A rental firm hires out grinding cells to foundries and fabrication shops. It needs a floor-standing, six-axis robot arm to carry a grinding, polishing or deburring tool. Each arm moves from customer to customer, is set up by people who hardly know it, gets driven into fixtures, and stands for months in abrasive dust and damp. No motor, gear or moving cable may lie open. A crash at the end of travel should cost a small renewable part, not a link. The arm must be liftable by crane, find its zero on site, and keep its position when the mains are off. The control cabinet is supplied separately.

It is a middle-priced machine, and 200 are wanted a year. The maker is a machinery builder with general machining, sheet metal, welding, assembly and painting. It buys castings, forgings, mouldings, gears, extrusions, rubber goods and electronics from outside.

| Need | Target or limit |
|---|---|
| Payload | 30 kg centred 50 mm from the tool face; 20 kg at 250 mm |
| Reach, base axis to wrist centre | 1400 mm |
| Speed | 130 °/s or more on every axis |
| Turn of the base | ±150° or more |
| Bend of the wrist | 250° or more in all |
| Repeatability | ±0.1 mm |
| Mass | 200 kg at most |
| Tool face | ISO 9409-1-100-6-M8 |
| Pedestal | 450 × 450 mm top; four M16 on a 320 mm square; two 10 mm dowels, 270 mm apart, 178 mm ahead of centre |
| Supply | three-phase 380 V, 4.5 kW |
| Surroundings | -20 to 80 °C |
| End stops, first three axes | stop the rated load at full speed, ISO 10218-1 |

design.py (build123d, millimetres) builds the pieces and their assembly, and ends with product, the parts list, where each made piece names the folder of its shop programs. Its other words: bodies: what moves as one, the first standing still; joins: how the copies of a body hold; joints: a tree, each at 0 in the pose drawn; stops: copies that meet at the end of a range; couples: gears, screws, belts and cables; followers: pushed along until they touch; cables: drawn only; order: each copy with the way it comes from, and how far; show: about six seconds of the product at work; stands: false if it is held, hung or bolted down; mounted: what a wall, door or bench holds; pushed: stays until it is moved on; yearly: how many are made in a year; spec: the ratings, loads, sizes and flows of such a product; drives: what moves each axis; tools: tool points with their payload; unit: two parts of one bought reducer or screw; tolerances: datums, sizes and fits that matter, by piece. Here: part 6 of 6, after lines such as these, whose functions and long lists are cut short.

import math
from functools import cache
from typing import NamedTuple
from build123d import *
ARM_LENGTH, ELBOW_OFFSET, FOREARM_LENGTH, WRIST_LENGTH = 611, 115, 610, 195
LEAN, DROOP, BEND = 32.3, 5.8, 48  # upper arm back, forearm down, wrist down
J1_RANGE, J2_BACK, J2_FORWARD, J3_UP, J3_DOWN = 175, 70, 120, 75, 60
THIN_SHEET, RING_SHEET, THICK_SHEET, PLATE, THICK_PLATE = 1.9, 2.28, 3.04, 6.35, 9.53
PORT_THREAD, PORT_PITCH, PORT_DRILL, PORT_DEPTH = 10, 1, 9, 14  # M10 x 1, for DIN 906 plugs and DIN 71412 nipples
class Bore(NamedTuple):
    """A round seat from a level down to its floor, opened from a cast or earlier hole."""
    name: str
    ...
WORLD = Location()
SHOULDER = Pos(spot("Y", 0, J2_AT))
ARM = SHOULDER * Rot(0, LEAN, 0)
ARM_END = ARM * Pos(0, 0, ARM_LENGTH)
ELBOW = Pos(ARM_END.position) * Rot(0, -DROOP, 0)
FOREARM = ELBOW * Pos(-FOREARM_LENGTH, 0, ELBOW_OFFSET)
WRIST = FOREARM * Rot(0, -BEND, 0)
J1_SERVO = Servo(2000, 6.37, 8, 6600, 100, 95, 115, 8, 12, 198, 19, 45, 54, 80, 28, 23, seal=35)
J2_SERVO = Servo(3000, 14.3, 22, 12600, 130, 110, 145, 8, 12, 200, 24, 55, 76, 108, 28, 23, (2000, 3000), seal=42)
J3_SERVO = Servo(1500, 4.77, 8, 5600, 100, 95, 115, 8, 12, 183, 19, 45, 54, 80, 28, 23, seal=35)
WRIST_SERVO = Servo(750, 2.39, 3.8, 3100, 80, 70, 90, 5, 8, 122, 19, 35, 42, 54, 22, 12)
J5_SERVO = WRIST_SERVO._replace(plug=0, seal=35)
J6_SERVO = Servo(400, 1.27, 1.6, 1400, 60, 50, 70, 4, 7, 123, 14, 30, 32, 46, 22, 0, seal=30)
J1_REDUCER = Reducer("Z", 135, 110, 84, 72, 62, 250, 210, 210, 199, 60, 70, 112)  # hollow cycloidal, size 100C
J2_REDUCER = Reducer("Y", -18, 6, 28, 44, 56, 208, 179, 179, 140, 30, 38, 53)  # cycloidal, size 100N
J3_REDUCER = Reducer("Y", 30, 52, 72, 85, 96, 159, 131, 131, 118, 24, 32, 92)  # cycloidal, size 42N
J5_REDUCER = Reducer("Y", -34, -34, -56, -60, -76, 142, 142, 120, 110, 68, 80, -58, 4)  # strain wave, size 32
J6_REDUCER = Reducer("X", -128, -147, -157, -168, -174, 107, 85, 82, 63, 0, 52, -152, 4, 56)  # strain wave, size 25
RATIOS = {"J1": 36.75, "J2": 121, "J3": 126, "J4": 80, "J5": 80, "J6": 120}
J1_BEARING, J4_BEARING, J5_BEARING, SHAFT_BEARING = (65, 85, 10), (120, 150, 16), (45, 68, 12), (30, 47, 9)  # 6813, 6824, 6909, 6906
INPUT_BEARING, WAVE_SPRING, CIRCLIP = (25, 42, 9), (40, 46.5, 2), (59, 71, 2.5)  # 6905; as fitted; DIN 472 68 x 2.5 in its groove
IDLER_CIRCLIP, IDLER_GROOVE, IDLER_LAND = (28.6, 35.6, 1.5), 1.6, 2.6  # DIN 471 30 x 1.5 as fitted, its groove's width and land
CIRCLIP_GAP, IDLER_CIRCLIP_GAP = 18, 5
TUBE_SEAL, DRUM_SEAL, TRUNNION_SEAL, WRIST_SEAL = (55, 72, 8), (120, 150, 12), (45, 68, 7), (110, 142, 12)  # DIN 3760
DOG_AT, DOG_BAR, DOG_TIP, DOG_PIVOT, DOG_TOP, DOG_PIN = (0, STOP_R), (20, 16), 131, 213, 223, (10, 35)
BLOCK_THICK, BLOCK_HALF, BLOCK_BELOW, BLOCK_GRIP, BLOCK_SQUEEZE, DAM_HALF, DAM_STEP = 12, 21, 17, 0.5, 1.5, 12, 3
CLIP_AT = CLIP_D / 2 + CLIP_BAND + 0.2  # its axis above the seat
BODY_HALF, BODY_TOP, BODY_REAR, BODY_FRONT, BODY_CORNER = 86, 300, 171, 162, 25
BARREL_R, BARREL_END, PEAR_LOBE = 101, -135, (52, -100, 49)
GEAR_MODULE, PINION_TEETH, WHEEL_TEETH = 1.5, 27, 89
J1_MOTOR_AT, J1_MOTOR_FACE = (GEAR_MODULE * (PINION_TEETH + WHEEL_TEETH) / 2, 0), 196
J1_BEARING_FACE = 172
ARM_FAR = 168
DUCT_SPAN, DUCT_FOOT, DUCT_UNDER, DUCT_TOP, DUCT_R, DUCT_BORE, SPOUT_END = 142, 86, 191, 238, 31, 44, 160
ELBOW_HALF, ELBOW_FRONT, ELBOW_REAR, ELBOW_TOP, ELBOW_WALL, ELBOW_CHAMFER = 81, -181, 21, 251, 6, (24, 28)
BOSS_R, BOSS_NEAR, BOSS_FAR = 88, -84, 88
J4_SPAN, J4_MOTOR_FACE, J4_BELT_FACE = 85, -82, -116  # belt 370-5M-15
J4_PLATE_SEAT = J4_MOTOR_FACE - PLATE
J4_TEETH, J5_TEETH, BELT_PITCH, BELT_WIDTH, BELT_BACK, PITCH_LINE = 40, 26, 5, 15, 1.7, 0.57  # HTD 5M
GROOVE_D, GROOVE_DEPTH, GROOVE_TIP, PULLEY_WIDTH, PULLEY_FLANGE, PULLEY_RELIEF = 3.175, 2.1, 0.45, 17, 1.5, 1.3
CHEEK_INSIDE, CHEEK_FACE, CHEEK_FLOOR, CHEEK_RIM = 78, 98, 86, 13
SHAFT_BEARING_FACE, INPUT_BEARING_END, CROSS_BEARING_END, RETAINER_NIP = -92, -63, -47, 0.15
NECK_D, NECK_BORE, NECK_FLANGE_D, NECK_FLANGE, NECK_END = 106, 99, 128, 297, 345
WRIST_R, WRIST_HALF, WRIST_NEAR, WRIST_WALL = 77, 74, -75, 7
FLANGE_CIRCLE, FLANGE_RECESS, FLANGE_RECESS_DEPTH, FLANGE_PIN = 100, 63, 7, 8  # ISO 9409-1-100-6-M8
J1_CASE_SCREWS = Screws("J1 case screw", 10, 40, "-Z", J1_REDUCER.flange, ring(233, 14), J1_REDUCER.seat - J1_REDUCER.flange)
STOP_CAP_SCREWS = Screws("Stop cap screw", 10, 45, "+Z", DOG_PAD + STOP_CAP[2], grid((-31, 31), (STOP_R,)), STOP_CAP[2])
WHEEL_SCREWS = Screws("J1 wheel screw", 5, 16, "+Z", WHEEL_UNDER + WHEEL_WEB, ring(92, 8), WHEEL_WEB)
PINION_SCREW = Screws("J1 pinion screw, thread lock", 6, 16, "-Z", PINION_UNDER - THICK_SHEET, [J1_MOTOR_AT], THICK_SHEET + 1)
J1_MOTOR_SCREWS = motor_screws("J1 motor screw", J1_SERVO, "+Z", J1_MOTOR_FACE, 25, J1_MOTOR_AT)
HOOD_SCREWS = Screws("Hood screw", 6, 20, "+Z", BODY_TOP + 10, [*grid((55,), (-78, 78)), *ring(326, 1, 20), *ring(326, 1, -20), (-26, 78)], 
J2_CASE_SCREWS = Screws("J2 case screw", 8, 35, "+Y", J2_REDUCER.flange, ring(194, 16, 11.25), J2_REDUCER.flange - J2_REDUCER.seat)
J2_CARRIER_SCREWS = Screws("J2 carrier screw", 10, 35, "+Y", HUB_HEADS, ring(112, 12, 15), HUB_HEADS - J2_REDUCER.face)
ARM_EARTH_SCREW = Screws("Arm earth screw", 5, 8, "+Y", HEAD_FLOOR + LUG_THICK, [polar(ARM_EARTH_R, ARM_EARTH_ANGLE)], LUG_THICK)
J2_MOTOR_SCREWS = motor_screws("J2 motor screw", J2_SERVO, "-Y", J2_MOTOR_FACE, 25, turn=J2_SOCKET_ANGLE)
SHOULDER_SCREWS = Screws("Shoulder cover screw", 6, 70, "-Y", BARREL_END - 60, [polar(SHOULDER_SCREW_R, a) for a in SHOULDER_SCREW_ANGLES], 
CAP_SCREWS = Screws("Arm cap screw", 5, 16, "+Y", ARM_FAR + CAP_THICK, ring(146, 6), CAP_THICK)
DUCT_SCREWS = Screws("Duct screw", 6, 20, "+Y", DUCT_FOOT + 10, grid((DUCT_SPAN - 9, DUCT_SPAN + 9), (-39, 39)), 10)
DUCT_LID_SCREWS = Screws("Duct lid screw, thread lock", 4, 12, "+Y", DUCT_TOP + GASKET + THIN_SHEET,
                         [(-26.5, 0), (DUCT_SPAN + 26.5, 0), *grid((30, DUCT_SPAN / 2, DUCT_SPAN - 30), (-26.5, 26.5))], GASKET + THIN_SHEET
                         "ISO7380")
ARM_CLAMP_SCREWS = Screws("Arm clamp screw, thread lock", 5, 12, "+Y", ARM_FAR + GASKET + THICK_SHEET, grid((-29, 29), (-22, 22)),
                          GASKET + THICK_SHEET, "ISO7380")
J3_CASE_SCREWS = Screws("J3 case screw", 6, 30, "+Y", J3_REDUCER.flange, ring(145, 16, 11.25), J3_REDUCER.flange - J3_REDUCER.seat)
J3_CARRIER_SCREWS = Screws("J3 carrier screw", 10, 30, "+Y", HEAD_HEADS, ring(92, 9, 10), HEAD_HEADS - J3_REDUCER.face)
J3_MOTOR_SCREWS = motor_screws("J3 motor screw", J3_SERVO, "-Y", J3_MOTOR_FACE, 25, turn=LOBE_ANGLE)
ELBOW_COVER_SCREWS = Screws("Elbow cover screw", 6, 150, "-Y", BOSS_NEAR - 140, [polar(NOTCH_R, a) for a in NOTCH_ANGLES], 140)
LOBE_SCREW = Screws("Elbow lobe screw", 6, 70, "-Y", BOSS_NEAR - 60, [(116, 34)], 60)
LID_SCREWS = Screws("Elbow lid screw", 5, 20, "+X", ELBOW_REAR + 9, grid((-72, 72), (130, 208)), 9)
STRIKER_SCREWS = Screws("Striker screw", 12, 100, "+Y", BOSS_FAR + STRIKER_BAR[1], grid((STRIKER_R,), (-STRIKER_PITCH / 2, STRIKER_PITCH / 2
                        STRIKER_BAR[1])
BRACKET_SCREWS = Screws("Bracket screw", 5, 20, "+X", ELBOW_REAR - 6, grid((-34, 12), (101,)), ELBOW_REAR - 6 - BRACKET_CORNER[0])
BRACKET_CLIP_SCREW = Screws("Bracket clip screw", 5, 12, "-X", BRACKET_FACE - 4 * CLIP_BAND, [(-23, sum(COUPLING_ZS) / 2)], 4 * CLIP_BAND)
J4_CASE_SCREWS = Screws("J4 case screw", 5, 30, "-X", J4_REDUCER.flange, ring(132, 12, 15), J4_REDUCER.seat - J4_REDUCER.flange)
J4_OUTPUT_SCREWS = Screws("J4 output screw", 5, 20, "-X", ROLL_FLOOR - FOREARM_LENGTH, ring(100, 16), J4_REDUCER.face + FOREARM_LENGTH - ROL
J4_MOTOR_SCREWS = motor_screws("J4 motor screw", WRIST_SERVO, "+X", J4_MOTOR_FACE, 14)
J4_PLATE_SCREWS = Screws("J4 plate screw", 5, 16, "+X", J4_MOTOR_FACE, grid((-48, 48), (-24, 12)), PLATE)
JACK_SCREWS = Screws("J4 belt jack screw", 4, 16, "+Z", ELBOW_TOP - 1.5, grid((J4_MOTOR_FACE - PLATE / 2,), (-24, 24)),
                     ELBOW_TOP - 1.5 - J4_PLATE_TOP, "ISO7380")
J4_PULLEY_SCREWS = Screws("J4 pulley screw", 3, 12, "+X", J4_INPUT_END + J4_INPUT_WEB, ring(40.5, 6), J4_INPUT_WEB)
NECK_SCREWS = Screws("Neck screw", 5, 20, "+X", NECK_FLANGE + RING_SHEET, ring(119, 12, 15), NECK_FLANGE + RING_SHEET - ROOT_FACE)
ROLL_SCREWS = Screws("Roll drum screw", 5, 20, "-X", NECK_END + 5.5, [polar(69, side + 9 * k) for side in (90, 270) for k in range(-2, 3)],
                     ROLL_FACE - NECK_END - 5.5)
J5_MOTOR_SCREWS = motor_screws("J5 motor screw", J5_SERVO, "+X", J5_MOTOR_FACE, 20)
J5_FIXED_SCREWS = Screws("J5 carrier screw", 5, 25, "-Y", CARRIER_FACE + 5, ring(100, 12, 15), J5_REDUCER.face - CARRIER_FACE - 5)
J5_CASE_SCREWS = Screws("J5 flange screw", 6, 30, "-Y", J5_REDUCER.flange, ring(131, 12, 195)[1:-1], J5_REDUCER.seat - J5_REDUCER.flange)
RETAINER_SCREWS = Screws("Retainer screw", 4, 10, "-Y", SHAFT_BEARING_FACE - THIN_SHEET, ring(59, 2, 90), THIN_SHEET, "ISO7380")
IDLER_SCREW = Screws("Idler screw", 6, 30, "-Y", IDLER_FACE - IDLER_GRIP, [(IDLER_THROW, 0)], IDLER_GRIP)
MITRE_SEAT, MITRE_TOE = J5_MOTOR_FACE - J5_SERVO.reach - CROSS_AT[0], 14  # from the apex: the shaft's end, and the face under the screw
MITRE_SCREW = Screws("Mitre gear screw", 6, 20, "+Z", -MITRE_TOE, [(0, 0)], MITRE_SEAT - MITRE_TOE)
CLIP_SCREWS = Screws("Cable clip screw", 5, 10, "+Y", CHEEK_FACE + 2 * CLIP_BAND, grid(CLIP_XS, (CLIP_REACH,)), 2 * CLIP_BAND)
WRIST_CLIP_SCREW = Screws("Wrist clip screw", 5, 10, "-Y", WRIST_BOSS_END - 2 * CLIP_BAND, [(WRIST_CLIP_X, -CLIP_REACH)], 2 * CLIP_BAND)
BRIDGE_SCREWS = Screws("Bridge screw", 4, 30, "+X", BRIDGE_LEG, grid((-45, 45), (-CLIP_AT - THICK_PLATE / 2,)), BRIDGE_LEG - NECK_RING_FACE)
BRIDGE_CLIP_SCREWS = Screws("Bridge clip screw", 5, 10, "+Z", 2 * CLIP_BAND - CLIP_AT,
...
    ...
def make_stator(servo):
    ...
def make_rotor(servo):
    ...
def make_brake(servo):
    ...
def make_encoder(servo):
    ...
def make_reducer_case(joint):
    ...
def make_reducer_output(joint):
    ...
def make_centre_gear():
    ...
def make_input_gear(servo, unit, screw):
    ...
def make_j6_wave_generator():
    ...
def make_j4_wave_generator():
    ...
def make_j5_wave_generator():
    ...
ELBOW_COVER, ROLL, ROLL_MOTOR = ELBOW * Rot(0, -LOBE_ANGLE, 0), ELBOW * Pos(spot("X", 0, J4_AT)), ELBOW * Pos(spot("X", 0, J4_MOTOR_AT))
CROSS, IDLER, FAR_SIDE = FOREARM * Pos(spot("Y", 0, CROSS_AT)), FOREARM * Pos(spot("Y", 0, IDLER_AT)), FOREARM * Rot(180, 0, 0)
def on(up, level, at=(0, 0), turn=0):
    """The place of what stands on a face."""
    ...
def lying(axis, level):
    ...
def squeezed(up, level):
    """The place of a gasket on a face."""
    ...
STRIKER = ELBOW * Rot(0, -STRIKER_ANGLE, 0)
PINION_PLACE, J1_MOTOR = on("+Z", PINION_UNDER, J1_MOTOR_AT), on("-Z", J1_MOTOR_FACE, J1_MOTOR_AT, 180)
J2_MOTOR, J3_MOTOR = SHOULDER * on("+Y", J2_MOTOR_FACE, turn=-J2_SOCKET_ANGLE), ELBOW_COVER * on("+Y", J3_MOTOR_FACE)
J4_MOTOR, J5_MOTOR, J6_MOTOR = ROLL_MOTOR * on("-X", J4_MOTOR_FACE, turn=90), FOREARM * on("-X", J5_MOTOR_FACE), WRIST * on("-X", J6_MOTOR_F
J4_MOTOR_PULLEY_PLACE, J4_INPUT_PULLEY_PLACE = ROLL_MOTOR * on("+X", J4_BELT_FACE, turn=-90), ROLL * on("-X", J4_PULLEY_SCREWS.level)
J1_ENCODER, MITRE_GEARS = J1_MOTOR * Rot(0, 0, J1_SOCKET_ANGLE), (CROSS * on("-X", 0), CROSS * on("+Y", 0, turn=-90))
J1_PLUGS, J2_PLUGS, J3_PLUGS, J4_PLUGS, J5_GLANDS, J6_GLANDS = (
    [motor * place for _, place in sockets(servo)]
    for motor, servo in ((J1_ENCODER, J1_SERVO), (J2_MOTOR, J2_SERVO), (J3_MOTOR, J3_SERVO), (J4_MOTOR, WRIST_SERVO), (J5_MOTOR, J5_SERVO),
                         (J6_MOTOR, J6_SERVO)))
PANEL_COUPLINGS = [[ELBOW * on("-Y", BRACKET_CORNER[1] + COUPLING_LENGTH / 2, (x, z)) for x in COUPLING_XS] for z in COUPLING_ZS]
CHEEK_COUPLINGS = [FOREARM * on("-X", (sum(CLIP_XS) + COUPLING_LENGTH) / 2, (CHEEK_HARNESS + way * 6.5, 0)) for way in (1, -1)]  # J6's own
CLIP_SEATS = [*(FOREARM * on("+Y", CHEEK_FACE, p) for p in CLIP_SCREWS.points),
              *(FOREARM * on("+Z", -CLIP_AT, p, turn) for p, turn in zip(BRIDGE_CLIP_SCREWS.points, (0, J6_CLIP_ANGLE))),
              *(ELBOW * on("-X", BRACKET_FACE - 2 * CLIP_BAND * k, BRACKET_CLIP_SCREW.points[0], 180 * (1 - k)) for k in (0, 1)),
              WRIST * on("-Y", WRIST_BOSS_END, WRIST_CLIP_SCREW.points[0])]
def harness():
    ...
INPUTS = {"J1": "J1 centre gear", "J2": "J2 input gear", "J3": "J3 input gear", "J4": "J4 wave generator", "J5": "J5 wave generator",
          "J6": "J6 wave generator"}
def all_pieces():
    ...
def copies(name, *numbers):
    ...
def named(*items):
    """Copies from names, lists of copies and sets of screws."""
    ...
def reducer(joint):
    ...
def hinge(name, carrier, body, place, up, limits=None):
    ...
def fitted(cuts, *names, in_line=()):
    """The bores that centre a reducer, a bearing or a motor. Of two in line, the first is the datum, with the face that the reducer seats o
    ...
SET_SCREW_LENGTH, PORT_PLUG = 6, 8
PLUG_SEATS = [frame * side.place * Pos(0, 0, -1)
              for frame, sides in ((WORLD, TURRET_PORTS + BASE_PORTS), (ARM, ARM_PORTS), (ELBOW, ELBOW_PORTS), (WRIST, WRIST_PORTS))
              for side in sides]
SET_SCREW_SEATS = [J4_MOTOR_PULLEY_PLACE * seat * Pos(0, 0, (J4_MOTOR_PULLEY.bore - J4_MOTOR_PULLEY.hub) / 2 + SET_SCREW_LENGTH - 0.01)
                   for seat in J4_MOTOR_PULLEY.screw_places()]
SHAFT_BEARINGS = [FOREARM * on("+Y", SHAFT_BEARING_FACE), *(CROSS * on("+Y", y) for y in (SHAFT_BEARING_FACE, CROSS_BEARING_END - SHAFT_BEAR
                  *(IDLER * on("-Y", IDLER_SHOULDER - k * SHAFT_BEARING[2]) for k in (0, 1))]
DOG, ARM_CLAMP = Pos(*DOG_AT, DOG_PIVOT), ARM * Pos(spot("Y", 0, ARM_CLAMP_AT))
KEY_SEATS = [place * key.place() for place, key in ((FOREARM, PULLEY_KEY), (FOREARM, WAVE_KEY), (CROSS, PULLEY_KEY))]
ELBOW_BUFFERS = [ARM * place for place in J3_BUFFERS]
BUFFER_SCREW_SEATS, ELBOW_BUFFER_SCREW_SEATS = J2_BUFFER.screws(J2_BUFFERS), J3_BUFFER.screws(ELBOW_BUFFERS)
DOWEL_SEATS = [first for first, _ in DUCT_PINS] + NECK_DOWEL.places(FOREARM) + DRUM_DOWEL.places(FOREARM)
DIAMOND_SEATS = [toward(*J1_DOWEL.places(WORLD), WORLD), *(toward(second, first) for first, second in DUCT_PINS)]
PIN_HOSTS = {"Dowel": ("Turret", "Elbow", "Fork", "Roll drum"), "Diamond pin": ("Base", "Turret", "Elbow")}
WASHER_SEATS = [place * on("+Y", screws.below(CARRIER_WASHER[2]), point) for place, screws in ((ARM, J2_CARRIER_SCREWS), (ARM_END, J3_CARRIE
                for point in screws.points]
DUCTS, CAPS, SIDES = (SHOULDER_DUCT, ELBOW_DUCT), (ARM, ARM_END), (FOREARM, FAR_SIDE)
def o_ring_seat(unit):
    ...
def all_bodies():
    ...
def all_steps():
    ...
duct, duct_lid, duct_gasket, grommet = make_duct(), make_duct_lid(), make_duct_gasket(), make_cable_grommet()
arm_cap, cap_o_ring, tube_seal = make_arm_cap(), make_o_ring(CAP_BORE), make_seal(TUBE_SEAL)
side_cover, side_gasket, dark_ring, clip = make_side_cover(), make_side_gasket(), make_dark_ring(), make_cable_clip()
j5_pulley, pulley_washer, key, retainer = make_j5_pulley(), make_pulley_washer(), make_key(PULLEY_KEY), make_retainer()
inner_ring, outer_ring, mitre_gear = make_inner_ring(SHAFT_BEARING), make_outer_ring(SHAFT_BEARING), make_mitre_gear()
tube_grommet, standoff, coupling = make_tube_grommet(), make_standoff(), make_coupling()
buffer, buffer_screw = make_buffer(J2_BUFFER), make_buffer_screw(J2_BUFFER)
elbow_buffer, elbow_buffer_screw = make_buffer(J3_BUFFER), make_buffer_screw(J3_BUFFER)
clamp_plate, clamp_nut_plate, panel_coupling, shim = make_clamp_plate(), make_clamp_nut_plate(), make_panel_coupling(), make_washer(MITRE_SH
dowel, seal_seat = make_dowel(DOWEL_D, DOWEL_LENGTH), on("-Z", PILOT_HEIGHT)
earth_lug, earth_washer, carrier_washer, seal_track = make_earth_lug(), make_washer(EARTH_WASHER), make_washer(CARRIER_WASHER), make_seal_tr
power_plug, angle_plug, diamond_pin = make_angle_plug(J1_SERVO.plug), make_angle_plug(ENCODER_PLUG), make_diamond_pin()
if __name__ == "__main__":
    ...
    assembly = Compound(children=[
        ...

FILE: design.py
        WORLD * make_turret(),  # Turret-1
        WORLD * make_stop_cap(),  # Stop cap-1
        WORLD * make_stop_dog(),  # Stop dog-1
        DOG * on("+Y", -DOG_PIN[1] / 2) * make_dowel(*DOG_PIN),  # Dog pivot-1
        *STOP_CAP_SCREWS.copies(WORLD),  # Stop cap screw
        WORLD * make_reducer_case("J1"),  # J1 reducer case-1
        o_ring_seat(J1_REDUCER) * make_o_ring(J1_REDUCER.pilot),  # J1 O-ring-1
        *J1_CASE_SCREWS.copies(WORLD),  # J1 case screw
        WORLD * make_centre_gear(),  # J1 centre gear-1
        WORLD * make_wheel(),  # Wheel-1
        *WHEEL_SCREWS.copies(WORLD),  # J1 wheel screw
        on("+Z", J1_BEARING_FACE) * make_inner_ring(J1_BEARING),  # Centre bearing inner ring-1
        on("+Z", J1_BEARING_FACE) * make_outer_ring(J1_BEARING),  # Centre bearing outer ring-1
        *[place * tube_seal for place in (on("+Z", J1_SEAL_FACE + 1), *(cap * on("+Y", CAP_SEAL_SEAT) for cap in CAPS))],  # Tube seal
        J1_MOTOR * make_stator(J1_SERVO),  # J1 stator-1
        J1_MOTOR * seal_seat * make_seal(J1_SERVO.oil_seal()),  # J1 shaft seal-1
        J1_MOTOR * Rot(0, 0, 180) * make_rotor(J1_SERVO),  # J1 rotor-1
        J1_MOTOR * make_brake(J1_SERVO),  # J1 brake-1
        J1_ENCODER * make_encoder(J1_SERVO),  # J1 encoder-1
        *J1_MOTOR_SCREWS.copies(WORLD),  # J1 motor screw
        PINION_PLACE * make_pinion(),  # Pinion-1
        on("+Z", PINION_SCREW.level, J1_MOTOR_AT) * make_pinion_washer(),  # Pinion washer-1
        *PINION_SCREW.copies(WORLD),  # J1 pinion screw, thread lock
        WORLD * make_hood(),  # Hood-1
        squeezed("+Z", BODY_TOP) * make_hood_gasket(),  # Hood gasket-1
        *HOOD_SCREWS.copies(WORLD),  # Hood screw
        SHOULDER * make_reducer_case("J2"),  # J2 reducer case-1
        SHOULDER * o_ring_seat(J2_REDUCER) * make_o_ring(J2_REDUCER.pilot),  # J2 O-ring-1
        *J2_CASE_SCREWS.copies(SHOULDER),  # J2 case screw
        J2_MOTOR * make_stator(J2_SERVO),  # J2 stator-1
        J2_MOTOR * seal_seat * make_seal(J2_SERVO.oil_seal()),  # J2 shaft seal-1
        J2_MOTOR * make_rotor(J2_SERVO),  # J2 rotor-1
        J2_MOTOR * make_brake(J2_SERVO),  # J2 brake-1
        J2_MOTOR * make_encoder(J2_SERVO),  # J2 encoder-1
        *J2_MOTOR_SCREWS.copies(SHOULDER),  # J2 motor screw
        J2_MOTOR * make_input_gear(J2_SERVO, J2_REDUCER, J2_GEAR_SCREW),  # J2 input gear-1
        *J2_GEAR_SCREW.copies(J2_MOTOR),  # J2 gear screw
        SHOULDER * make_shoulder_cover(),  # Shoulder cover-1
        SHOULDER * squeezed("-Y", BARREL_END) * make_shoulder_gasket(),  # Shoulder gasket-1
        *SHOULDER_SCREWS.copies(SHOULDER),  # Shoulder cover screw

        ARM * make_upper_arm(),  # Upper arm-1
        ARM * make_reducer_output("J2"),  # J2 reducer output-1
        *J2_CARRIER_SCREWS.copies(ARM),  # J2 carrier screw
        *[place * carrier_washer for place in WASHER_SEATS],  # Carrier washer
        *ARM_EARTH_SCREW.copies(ARM_END),  # Arm earth screw
        ARM_CLAMP * lying("Z", -BLOCK_THICK / 2) * make_arm_grommet(),  # Arm grommet-1
        ARM_CLAMP * squeezed("+Y", ARM_FAR) * make_clamp_gasket(),  # Clamp gasket-1
        ARM_CLAMP * lying("Y", ARM_CLAMP_SCREWS.level) * make_clamp_lid(),  # Clamp lid-1
        *ARM_CLAMP_SCREWS.copies(ARM_CLAMP),  # Arm clamp screw, thread lock
        ARM_END * make_reducer_output("J3"),  # J3 reducer output-1
        *J3_CARRIER_SCREWS.copies(ARM_END),  # J3 carrier screw
        *[place * arm_cap for place in CAPS],  # Arm cap
        *[place * on("+Y", CAP_GLAND + GLAND_WIDTH / 2) * cap_o_ring for place in CAPS],  # Cap O-ring
        *CAP_SCREWS.copies(*CAPS),  # Arm cap screw
        *[place * duct for place in DUCTS],  # Duct
        *[place * on("-Y", SPOUT_SHOULDER) * seal_track for place in DUCTS],  # Seal track
        *DUCT_SCREWS.copies(*DUCTS),  # Duct screw
        *[place * Plane(((DUCT_SPAN + BLOCK_THICK) / 2, 0, 0), (0, 0, 1), (-1, 0, 0)).location * grommet for place in DUCTS],  # Cable grommet
        *[place * squeezed("+Y", DUCT_TOP) * duct_gasket for place in DUCTS],  # Duct gasket
        *[place * lying("Y", DUCT_LID_SCREWS.level) * duct_lid for place in DUCTS],  # Duct lid
        *DUCT_LID_SCREWS.copies(*DUCTS),  # Duct lid screw, thread lock

        ELBOW * make_elbow(),  # Elbow-1
        ELBOW * make_reducer_case("J3"),  # J3 reducer case-1
        ELBOW * o_ring_seat(J3_REDUCER) * make_o_ring(J3_REDUCER.pilot),  # J3 O-ring-1
        *J3_CASE_SCREWS.copies(ELBOW),  # J3 case screw
        J3_MOTOR * make_stator(J3_SERVO),  # J3 stator-1
        J3_MOTOR * seal_seat * make_seal(J3_SERVO.oil_seal()),  # J3 shaft seal-1
        J3_MOTOR * make_rotor(J3_SERVO),  # J3 rotor-1
        J3_MOTOR * make_brake(J3_SERVO),  # J3 brake-1
        J3_MOTOR * make_encoder(J3_SERVO),  # J3 encoder-1
        *J3_MOTOR_SCREWS.copies(ELBOW),  # J3 motor screw
        J3_MOTOR * make_input_gear(J3_SERVO, J3_REDUCER, J3_GEAR_SCREW),  # J3 input gear-1
        *J3_GEAR_SCREW.copies(J3_MOTOR),  # J3 gear screw
        ELBOW_COVER * make_elbow_cover(),  # Elbow cover-1
        ELBOW_COVER * squeezed("-Y", BOSS_NEAR) * make_elbow_gasket(),  # Elbow gasket-1
        *ELBOW_COVER_SCREWS.copies(ELBOW_COVER),  # Elbow cover screw
        *LOBE_SCREW.copies(ELBOW_COVER),  # Elbow lobe screw
        ELBOW * make_elbow_lid(),  # Elbow lid-1
        ELBOW * squeezed("+X", ELBOW_REAR) * make_lid_gasket(),  # Lid gasket-1
        *LID_SCREWS.copies(ELBOW),  # Elbow lid screw
        ELBOW * make_coupling_bracket(),  # Coupling bracket-1
        *BRACKET_SCREWS.copies(ELBOW),  # Bracket screw
        *BRACKET_CLIP_SCREW.copies(ELBOW),  # Bracket clip screw
        STRIKER * make_striker(),  # Striker-1
        *STRIKER_SCREWS.copies(STRIKER),  # Striker screw
        J4_MOTOR * make_stator(WRIST_SERVO),  # J4 stator-1
        J4_MOTOR * make_rotor(WRIST_SERVO),  # J4 rotor-1
        J4_MOTOR * make_brake(WRIST_SERVO),  # J4 brake-1
        J4_MOTOR * make_encoder(WRIST_SERVO),  # J4 encoder-1
        *J4_MOTOR_SCREWS.copies(ROLL_MOTOR),  # J4 motor screw
        ROLL_MOTOR * lying("X", J4_PLATE_SEAT) * make_motor_plate(),  # Motor plate-1
        *J4_PLATE_SCREWS.copies(ROLL_MOTOR),  # J4 plate screw
        *JACK_SCREWS.copies(ELBOW),  # J4 belt jack screw
        J4_MOTOR_PULLEY_PLACE * make_j4_motor_pulley(),  # J4 motor pulley-1
        J4_INPUT_PULLEY_PLACE * make_j4_input_pulley(),  # J4 input pulley-1
        *J4_PULLEY_SCREWS.copies(ROLL),  # J4 pulley screw
        *[place * make_grub(SET_SCREW, SET_SCREW_LENGTH) for place in SET_SCREW_SEATS],  # Set screw
        ELBOW * lying("X", J4_BELT_FACE + (PULLEY_WIDTH - BELT_WIDTH) / 2) * make_j4_belt(),  # J4 belt-1
        ROLL * make_reducer_case("J4"),  # J4 reducer case-1
        ROLL * make_reducer_output("J4"),  # J4 reducer output-1
        ROLL * make_j4_wave_generator(),  # J4 wave generator-1
        *J4_CASE_SCREWS.copies(ROLL),  # J4 case screw
        ROLL * on("+X", J4_BEARING_FACE) * make_inner_ring(J4_BEARING),  # Drum bearing inner ring-1
        ROLL * on("+X", J4_BEARING_FACE) * make_outer_ring(J4_BEARING),  # Drum bearing outer ring-1
        ROLL * on("-X", J4_BEARING_FACE) * make_seal(DRUM_SEAL),  # Drum seal-1

        FOREARM * make_roll_drum(),  # Roll drum-1
        *J4_OUTPUT_SCREWS.copies(ROLL),  # J4 output screw
        FOREARM * make_cable_liner(),  # Cable liner-1
        FOREARM * make_neck(),  # Neck-1
        *ROLL_SCREWS.copies(FOREARM),  # Roll drum screw
        *[side * lying("X", NECK_FLANGE) * dark_ring for side in SIDES],  # Dark ring
        *NECK_SCREWS.copies(FOREARM),  # Neck screw
        FOREARM * lying("Z", -CLIP_AT - THICK_PLATE) * make_clip_bridge(),  # Clip bridge-1
        *BRIDGE_SCREWS.copies(FOREARM),  # Bridge screw
        *BRIDGE_CLIP_SCREWS.copies(FOREARM),  # Bridge clip screw
        FOREARM * make_fork(),  # Fork-1
        J5_MOTOR * make_stator(J5_SERVO),  # J5 stator-1
        J5_MOTOR * seal_seat * make_seal(J5_SERVO.oil_seal()),  # J5 shaft seal-1
        J5_MOTOR * make_rotor(J5_SERVO),  # J5 rotor-1
        J5_MOTOR * make_brake(J5_SERVO),  # J5 brake-1
        J5_MOTOR * make_encoder(J5_SERVO),  # J5 encoder-1
        *J5_MOTOR_SCREWS.copies(FOREARM),  # J5 motor screw
        *[place * mitre_gear for place in MITRE_GEARS],  # Mitre gear
        *[place * Pos(0, 0, -MITRE_SEAT) * shim for place in MITRE_GEARS],  # Mitre shim
        *MITRE_SCREW.copies(*MITRE_GEARS),  # Mitre gear screw
        CROSS * MITRE_KEY.place() * make_key(MITRE_KEY),  # Mitre key-1
        CROSS * make_cross_shaft(),  # Cross shaft-1
        *[place * lying("Y", SHAFT_BEARING_FACE) * retainer for place in (FOREARM, CROSS)],  # Retainer
        *RETAINER_SCREWS.copies(FOREARM, CROSS),  # Retainer screw
        FOREARM * make_j5_carrier(),  # J5 carrier-1
        *J5_FIXED_SCREWS.copies(FOREARM),  # J5 carrier screw
        FOREARM * make_input_shaft(),  # Input shaft-1
        *[place * inner_ring for place in SHAFT_BEARINGS],  # Shaft bearing inner ring
        *[place * outer_ring for place in SHAFT_BEARINGS],  # Shaft bearing outer ring
        FOREARM * on("-Y", INPUT_BEARING_END) * make_inner_ring(INPUT_BEARING),  # Input bearing inner ring-1
        FOREARM * on("-Y", INPUT_BEARING_END) * make_outer_ring(INPUT_BEARING),  # Input bearing outer ring-1
        CROSS * on("+Y", CROSS_BEARING_END) * make_wave_spring(),  # Wave spring-1
        *[place * key for place in KEY_SEATS],  # Key
        *[place * on("+Y", J5_PULLEY_FACE, turn=-90) * j5_pulley for place in (FOREARM, CROSS)],  # J5 pulley
        *[place * lying("Y", J5_PULLEY_FACE) * pulley_washer for place in (FOREARM, CROSS)],  # Pulley washer
        *PULLEY_SCREW.copies(CROSS),  # Pulley screw, thread lock
        *WAVE_SCREW.copies(FOREARM),  # J5 wave generator screw
        FOREARM * lying("Y", J5_PULLEY_FACE + (PULLEY_WIDTH + BELT_WIDTH) / 2) * make_j5_belt(),  # J5 belt-1
        IDLER * make_idler_stud(),  # Idler stud-1
        IDLER * on("-Y", IDLER_BEARING_END) * make_circlip(IDLER_CIRCLIP, IDLER_CIRCLIP_GAP),  # Idler circlip-1
        *IDLER_SCREW.copies(IDLER),  # Idler screw
        FOREARM * make_reducer_output("J5"),  # J5 reducer output-1
        FOREARM * make_j5_wave_generator(),  # J5 wave generator-1
        FOREARM * make_trunnion(),  # Trunnion-1
        *TRUNNION_SCREWS.copies(FOREARM),  # Trunnion screw
        *CLIP_SCREWS.copies(FOREARM),  # Cable clip screw
        *[side * side_cover for side in SIDES],  # Side cover
        *[side * squeezed("-Y", -CHEEK_FACE) * side_gasket for side in SIDES],  # Side gasket
        *SIDE_SCREWS.copies(*SIDES),  # Side cover screw

        WRIST * make_wrist(),  # Wrist-1
        WRIST * make_reducer_case("J5"),  # J5 reducer case-1
        *J5_CASE_SCREWS.copies(WRIST),  # J5 flange screw
        WRIST * on("+Y", WRIST_BEARING_FLOOR) * make_inner_ring(J5_BEARING),  # Wrist bearing inner ring-1
        WRIST * on("+Y", WRIST_BEARING_FLOOR) * make_outer_ring(J5_BEARING),  # Wrist bearing outer ring-1
        WRIST * on("-Y", WRIST_BEARING_FLOOR, turn=180) * make_circlip(CIRCLIP, CIRCLIP_GAP),  # Circlip-1
        *WRIST_CLIP_SCREW.copies(WRIST),  # Wrist clip screw
        WRIST * on("+Y", WRIST_HALF - TRUNNION_SEAL[2]) * make_seal(TRUNNION_SEAL),  # Trunnion seal-1

        WRIST * on("-Y", WRIST_NEAR + WRIST_SEAL[2]) * make_seal(WRIST_SEAL),  # Wrist seal-1
        J6_MOTOR * make_stator(J6_SERVO),  # J6 stator-1
        J6_MOTOR * seal_seat * make_seal(J6_SERVO.oil_seal()),  # J6 shaft seal-1
        J6_MOTOR * make_rotor(J6_SERVO),  # J6 rotor-1
        J6_MOTOR * make_brake(J6_SERVO),  # J6 brake-1
        J6_MOTOR * make_encoder(J6_SERVO),  # J6 encoder-1
        *J6_MOTOR_SCREWS.copies(WRIST),  # J6 motor screw
        WRIST * make_j6_adapter(),  # J6 adapter-1
        *ADAPTER_SCREWS.copies(WRIST),  # J6 adapter screw
        J6_MOTOR * make_j6_wave_generator(),  # J6 wave generator-1
        *J6_GEAR_SCREW.copies(J6_MOTOR),  # J6 wave generator screw, thread lock
        WRIST * make_reducer_case("J6"),  # J6 reducer case-1
        WRIST * o_ring_seat(J6_REDUCER) * make_o_ring(J6_REDUCER.pilot),  # J6 O-ring-1
        WRIST * make_nose_ring(),  # Nose ring-1
        *J6_CASE_SCREWS.copies(WRIST),  # J6 case screw
        WRIST * make_reducer_output("J6"),  # J6 reducer output-1
        WRIST * make_tool_flange(),  # Tool flange-1
        *FLANGE_SCREWS.copies(WRIST),  # Tool flange screw

        *[place * make_grub(PORT_THREAD, PORT_PLUG) for place in PLUG_SEATS],  # Port plug
        *[places[0] * power_plug for places in (J1_PLUGS, J2_PLUGS, J3_PLUGS)],  # Power plug
        J4_PLUGS[0] * angle_plug,  # Small power plug-1
        *[places[1] * angle_plug for places in (J1_PLUGS, J2_PLUGS, J3_PLUGS, J4_PLUGS)],  # Encoder plug
        *[place * dowel for place in DOWEL_SEATS],  # Dowel
        *[place * diamond_pin for place in DIAMOND_SEATS],  # Diamond pin
        *[place * buffer for place in J2_BUFFERS],  # Buffer
        *[place * buffer_screw for place in BUFFER_SCREW_SEATS],  # Buffer screw
        *[place * elbow_buffer for place in ELBOW_BUFFERS],  # Elbow buffer
        *[place * elbow_buffer_screw for place in ELBOW_BUFFER_SCREW_SEATS],  # Elbow buffer screw
        *[place * clip for place in CLIP_SEATS],  # Cable clip
        *[place * panel_coupling for place in PANEL_COUPLINGS[0]],  # Power panel coupling
        *[place * panel_coupling for place in PANEL_COUPLINGS[1]],  # Encoder panel coupling
        CHEEK_COUPLINGS[0] * coupling,  # Power coupling-1
        CHEEK_COUPLINGS[1] * coupling,  # Encoder coupling-1
    ])

ELBOW_ANGLE = LEAN + DROOP  # below its zero, where the forearm is square to the upper arm
DOG_RANGE = [round(way * DOG_SWING, 1) for way in (-1, 1)]
product = {
    "name": "Six-axis grinding robot arm, 30 kg, 1400 mm",
    "yearly": 200,
    "pieces": all_pieces(),
    "bodies": all_bodies(),
    # Shaft seals are drawn at their nominal size, without the rubber's oversize
    "joins": [[*named(a, b), "press"] for a, b in (
        ("Centre bearing inner ring", "J1 centre gear"), ("Wrist bearing outer ring", "Wrist"),
        ("Input bearing inner ring", "Input shaft"), ("Dog pivot", "Stop cap"),
        ("Tube seal-1", "Turret"), ("Tube seal-2", "Arm cap-1"), ("Tube seal-3", "Arm cap-2"), ("Drum seal", "Elbow"), ("Trunnion seal", "Wrist"),
        ("Wrist seal", "Wrist"), ("Drum bearing outer ring", "Elbow"), ("Cable liner", "Roll drum"), ("Tube grommet-1", "Cable tube"),
        ("Tube grommet-2", "Turret"), ("Contact sleeve", "Power connector"), ("Stop bush", "Base"), ("Stop pin", "Stop bush"), *((f"Standoff-{k}", "Connector plate") for k in (1, 2, 3, 4)),
        *((f"{pin}-{k}", host) for pin, hosts in PIN_HOSTS.items() for k, host in enumerate(hosts, 1)),
        *((f"Shaft bearing inner ring-{k}", ("Input shaft", "Cross shaft", "Idler stud")[k // 2]) for k in range(1, 6)))]
    + [[*named(a, b), "glue"] for a, b in (("Seal track-1", "Duct-1"), ("Seal track-2", "Duct-2"), ("Drum bearing inner ring", "Roll drum"),
                                              ("Wrist bearing inner ring", "Trunnion"))]
    + [[*named(a, b), "snap"] for a, b in (("Circlip", "Wrist"), ("Idler circlip", "Idler stud"))],
    "joints": [
        hinge("J1", "base", "turret", WORLD, "+Z", [-J1_RANGE, J1_RANGE]),
        hinge("J2", "turret", "upper arm", SHOULDER, "-Y", [LEAN - J2_BACK, LEAN + J2_FORWARD]),
        hinge("J3", "upper arm", "elbow", ELBOW, "-Y", [-J3_UP - ELBOW_ANGLE, J3_DOWN - ELBOW_ANGLE]),
        hinge("J4", "elbow", "forearm", ROLL, "-X", [-150, 150]),
        hinge("J5", "forearm", "wrist", FOREARM, "-Y", [-150 - BEND, 150 - BEND]),
        hinge("J6", "wrist", "flange", WRIST, "-X", [-360, 360]),
        hinge("J1 centre gear", "turret", "J1 centre gear", WORLD, "+Z"), hinge("J1 rotor", "turret", "J1 rotor", PINION_PLACE, "+Z"),
        hinge("J2 rotor", "turret", "J2 rotor", SHOULDER, "-Y"), hinge("J3 rotor", "elbow", "J3 rotor", ELBOW, "-Y"),
        hinge("J4 input", "elbow", "J4 input", ROLL, "-X"), hinge("J4 rotor", "elbow", "J4 rotor", ROLL_MOTOR, "-X"),
        hinge("J5 input", "forearm", "J5 input", FOREARM, "-Y"), hinge("J5 cross shaft", "forearm", "J5 cross shaft", CROSS, "-Y"),
        hinge("J5 rotor", "forearm", "J5 rotor", FOREARM, "-X"), hinge("J5 idler", "forearm", "J5 idler", IDLER, "-Y"),
        hinge("J6 rotor", "wrist", "J6 rotor", WRIST, "-X"), hinge("stop dog", "turret", "stop dog", DOG, "+Y", DOG_RANGE)],
    "stops": [{"joint": "stop dog", "at": end, "between": named("Stop dog", "Turret")} for end in DOG_RANGE],
    "followers": [{"joint": "stop dog", "between": named("Stop dog", "Stop pin"), "pushed": True}],
    "couples": [
        *({"follows": body, "drive": joint, "ratio": ratio, "between": named(INPUTS[joint], reducer(joint)[joint != "J5"]), "unit": True}
          for body, joint, ratio in (
            ("J1 centre gear", "J1", -RATIOS["J1"]), ("J2 rotor", "J2", RATIOS["J2"]), ("J3 rotor", "J3", -RATIOS["J3"]),
            ("J4 input", "J4", -RATIOS["J4"]), ("J5 input", "J5", RATIOS["J5"] + 1), ("J6 rotor", "J6", -RATIOS["J6"]))),
        {"follows": "J1 rotor", "drive": "J1 centre gear", "ratio": -WHEEL_TEETH / PINION_TEETH, "between": named("Pinion", "Wheel")},
        {"follows": "J4 rotor", "drive": "J4 input", "between": named("J4 motor pulley", "J4 input pulley"), "belt": "J4 belt-1"},
        {"follows": "J5 cross shaft", "drive": "J5 input", "between": copies("J5 pulley", 2, 1), "belt": "J5 belt-1"},
        {"follows": "J5 rotor", "drive": "J5 cross shaft", "ratio": 1, "between": copies("Mitre gear", 1, 2)}],
    "drives": [{"joint": joint, "by": named(f"{joint} stator", f"{joint} rotor"), "rated": rated, "peak": peak, "speed": speed, "brake": True}
               for joint, rated, peak, speed in (
        ("J1", 610, 1840, 148), ("J2", 1000, 2500, 148), ("J3", 412, 1029, 148), ("J4", 130, 395, 222), ("J5", 130, 395, 222), ("J6", 87, 217, 148))],
    # Load diagram: J3's rated torque holds 30 kg up to 60 mm from the flange, 25 kg up to 220 mm and 20 kg up to 300 mm
    "tools": [{"on": "Tool flange-1", "at": [round(v, 2) for v in (WRIST * Pos(-WRIST_LENGTH, 0, 0)).position], "payload_kg": 30}],
    # The cabinet (3 x 380 V, rated 4.5 kW) holds the mains fuses, the six drives, the brake supply and the stop circuit
    # Its stop button cuts the drives' torque and the brake supply.
    # Motor rails, 3 x 380 V from one drive each, through the power connector, rated / peak:
    # J1 4.3 / 13 A, J2 7.5 / 22 A, J3 4 / 12 A, J4 and J5 2.2 / 6.6 A, J6 1.3 / 3.9 A.
    # Brake rail, 24 V 3.5 A from the cabinet, one switched output a brake: a pair in each motor's orange cable, beside its three phases and earth.
    # Power connector: 15 phases and 12 brake wires take 27 of its 28 contacts of 13 A; J2's phases and three earth wires take 6 of its 7 of 23 A.
    # Earth: two of those wires end on the earth bar under the deck, and the third in the upper arm. The bar takes the six motors' earth cores
    # and the connector plate's wire. The other links are earthed through their motors, and a second earth goes to the screw on the foot.
    # Encoder rail, 5 V 0.9 A from the drives: each green cable carries it, one RS-485 pair and the backup pair.
    # Signal connector: 24 of its 32 contacts take the encoders' supply and data, and 6 their shields.
    # Each encoder sends its own and its winding's temperature with the position; the drive limits its duty by them, and trips at 130 C.
    # Backup rail, 3.6 V 0.3 mA from the battery board: the two-core red lead joins the six backup pairs at the signal connector.
    # The cables are rated for 360 degrees of twist a metre, and are clamped at mid-travel on both sides of each axis. The shortest free lengths:
    # J1 500 mm for 175 degrees each way, from the tube's clamp to the shelf's; J2 415 mm for 95, from the shoulder duct's block to the arm's;
    # J3 425 mm for 68, from there to the elbow duct's; J4 430 mm for 150, from the bracket's clips to the bridge's;
    # J5 455 mm for 150, from the cheek's clip to the wrist's.
    "cables": harness(),
    # The cables are threaded through the two J1 clamps and pulled in with bare crimp contacts, which then go into their housings.
    # The slit blocks and the clips are laid round them in place. The order puts clamps, clips and couplings in alone
    "order": all_steps(),
    "show": [
        {"move": {"J1": -35, "J2": 55, "J3": -18, "J5": 5}, "seconds": 1.3},
        {"move": {"J1": 35, "J2": 58, "J3": -22, "J4": 35, "J5": 10, "J6": 200}, "seconds": 1.6},
        {"move": {"J1": -25, "J2": 68, "J3": -42, "J4": -35, "J5": 20, "J6": -200}, "seconds": 2.7},
        {"move": {"J1": 0, "J2": 0, "J3": 0, "J4": 0, "J5": 0, "J6": 0}, "seconds": 1.4}],
    "stands": False,
    "mounted": ["Base-1"],
    "tolerances": {
        "Base": fitted(BASE_CUTS, "Reducer seat"),
        "Turret": fitted(TURRET_CUTS, "J1 reducer pilot", "Centre gear bearing seat", "J1 motor pilot",
                         in_line=("J2 reducer pilot", "J2 motor pilot", J2_REDUCER.seat, 10)),
        "Upper arm": fitted(ARM_CUTS, "J2 carrier seat", "J3 carrier seat"),
        "Elbow": fitted(ELBOW_CUTS, "J4 reducer pilot", "Bearing and seal seat", in_line=("J3 reducer pilot", "J3 motor pilot", J3_REDUCER.seat, 10)),
        "Fork": fitted(FORK_CUTS, "Cross shaft bearing seat", "Motor pilot", in_line=("Carrier bore", "Trunnion bore", J5_REDUCER.face, 8)),
        "Wrist": fitted(WRIST_CUTS, "J6 reducer pilot", in_line=("J5 reducer seat", "Bearing and seal seat", J5_REDUCER.seat, -6)),
        "Tool flange": fitted([Bore("Tool recess", "-X", -WRIST_LENGTH, FLANGE_FLOOR, FLANGE_RECESS)], "Tool recess")},
    "spec": {"grams": 180000, "volts": 380, "watts": 4500, "celsius": [-20, 80], "mates": [["Tool flange-1", f"PCD {FLANGE_CIRCLE}"]]},
}
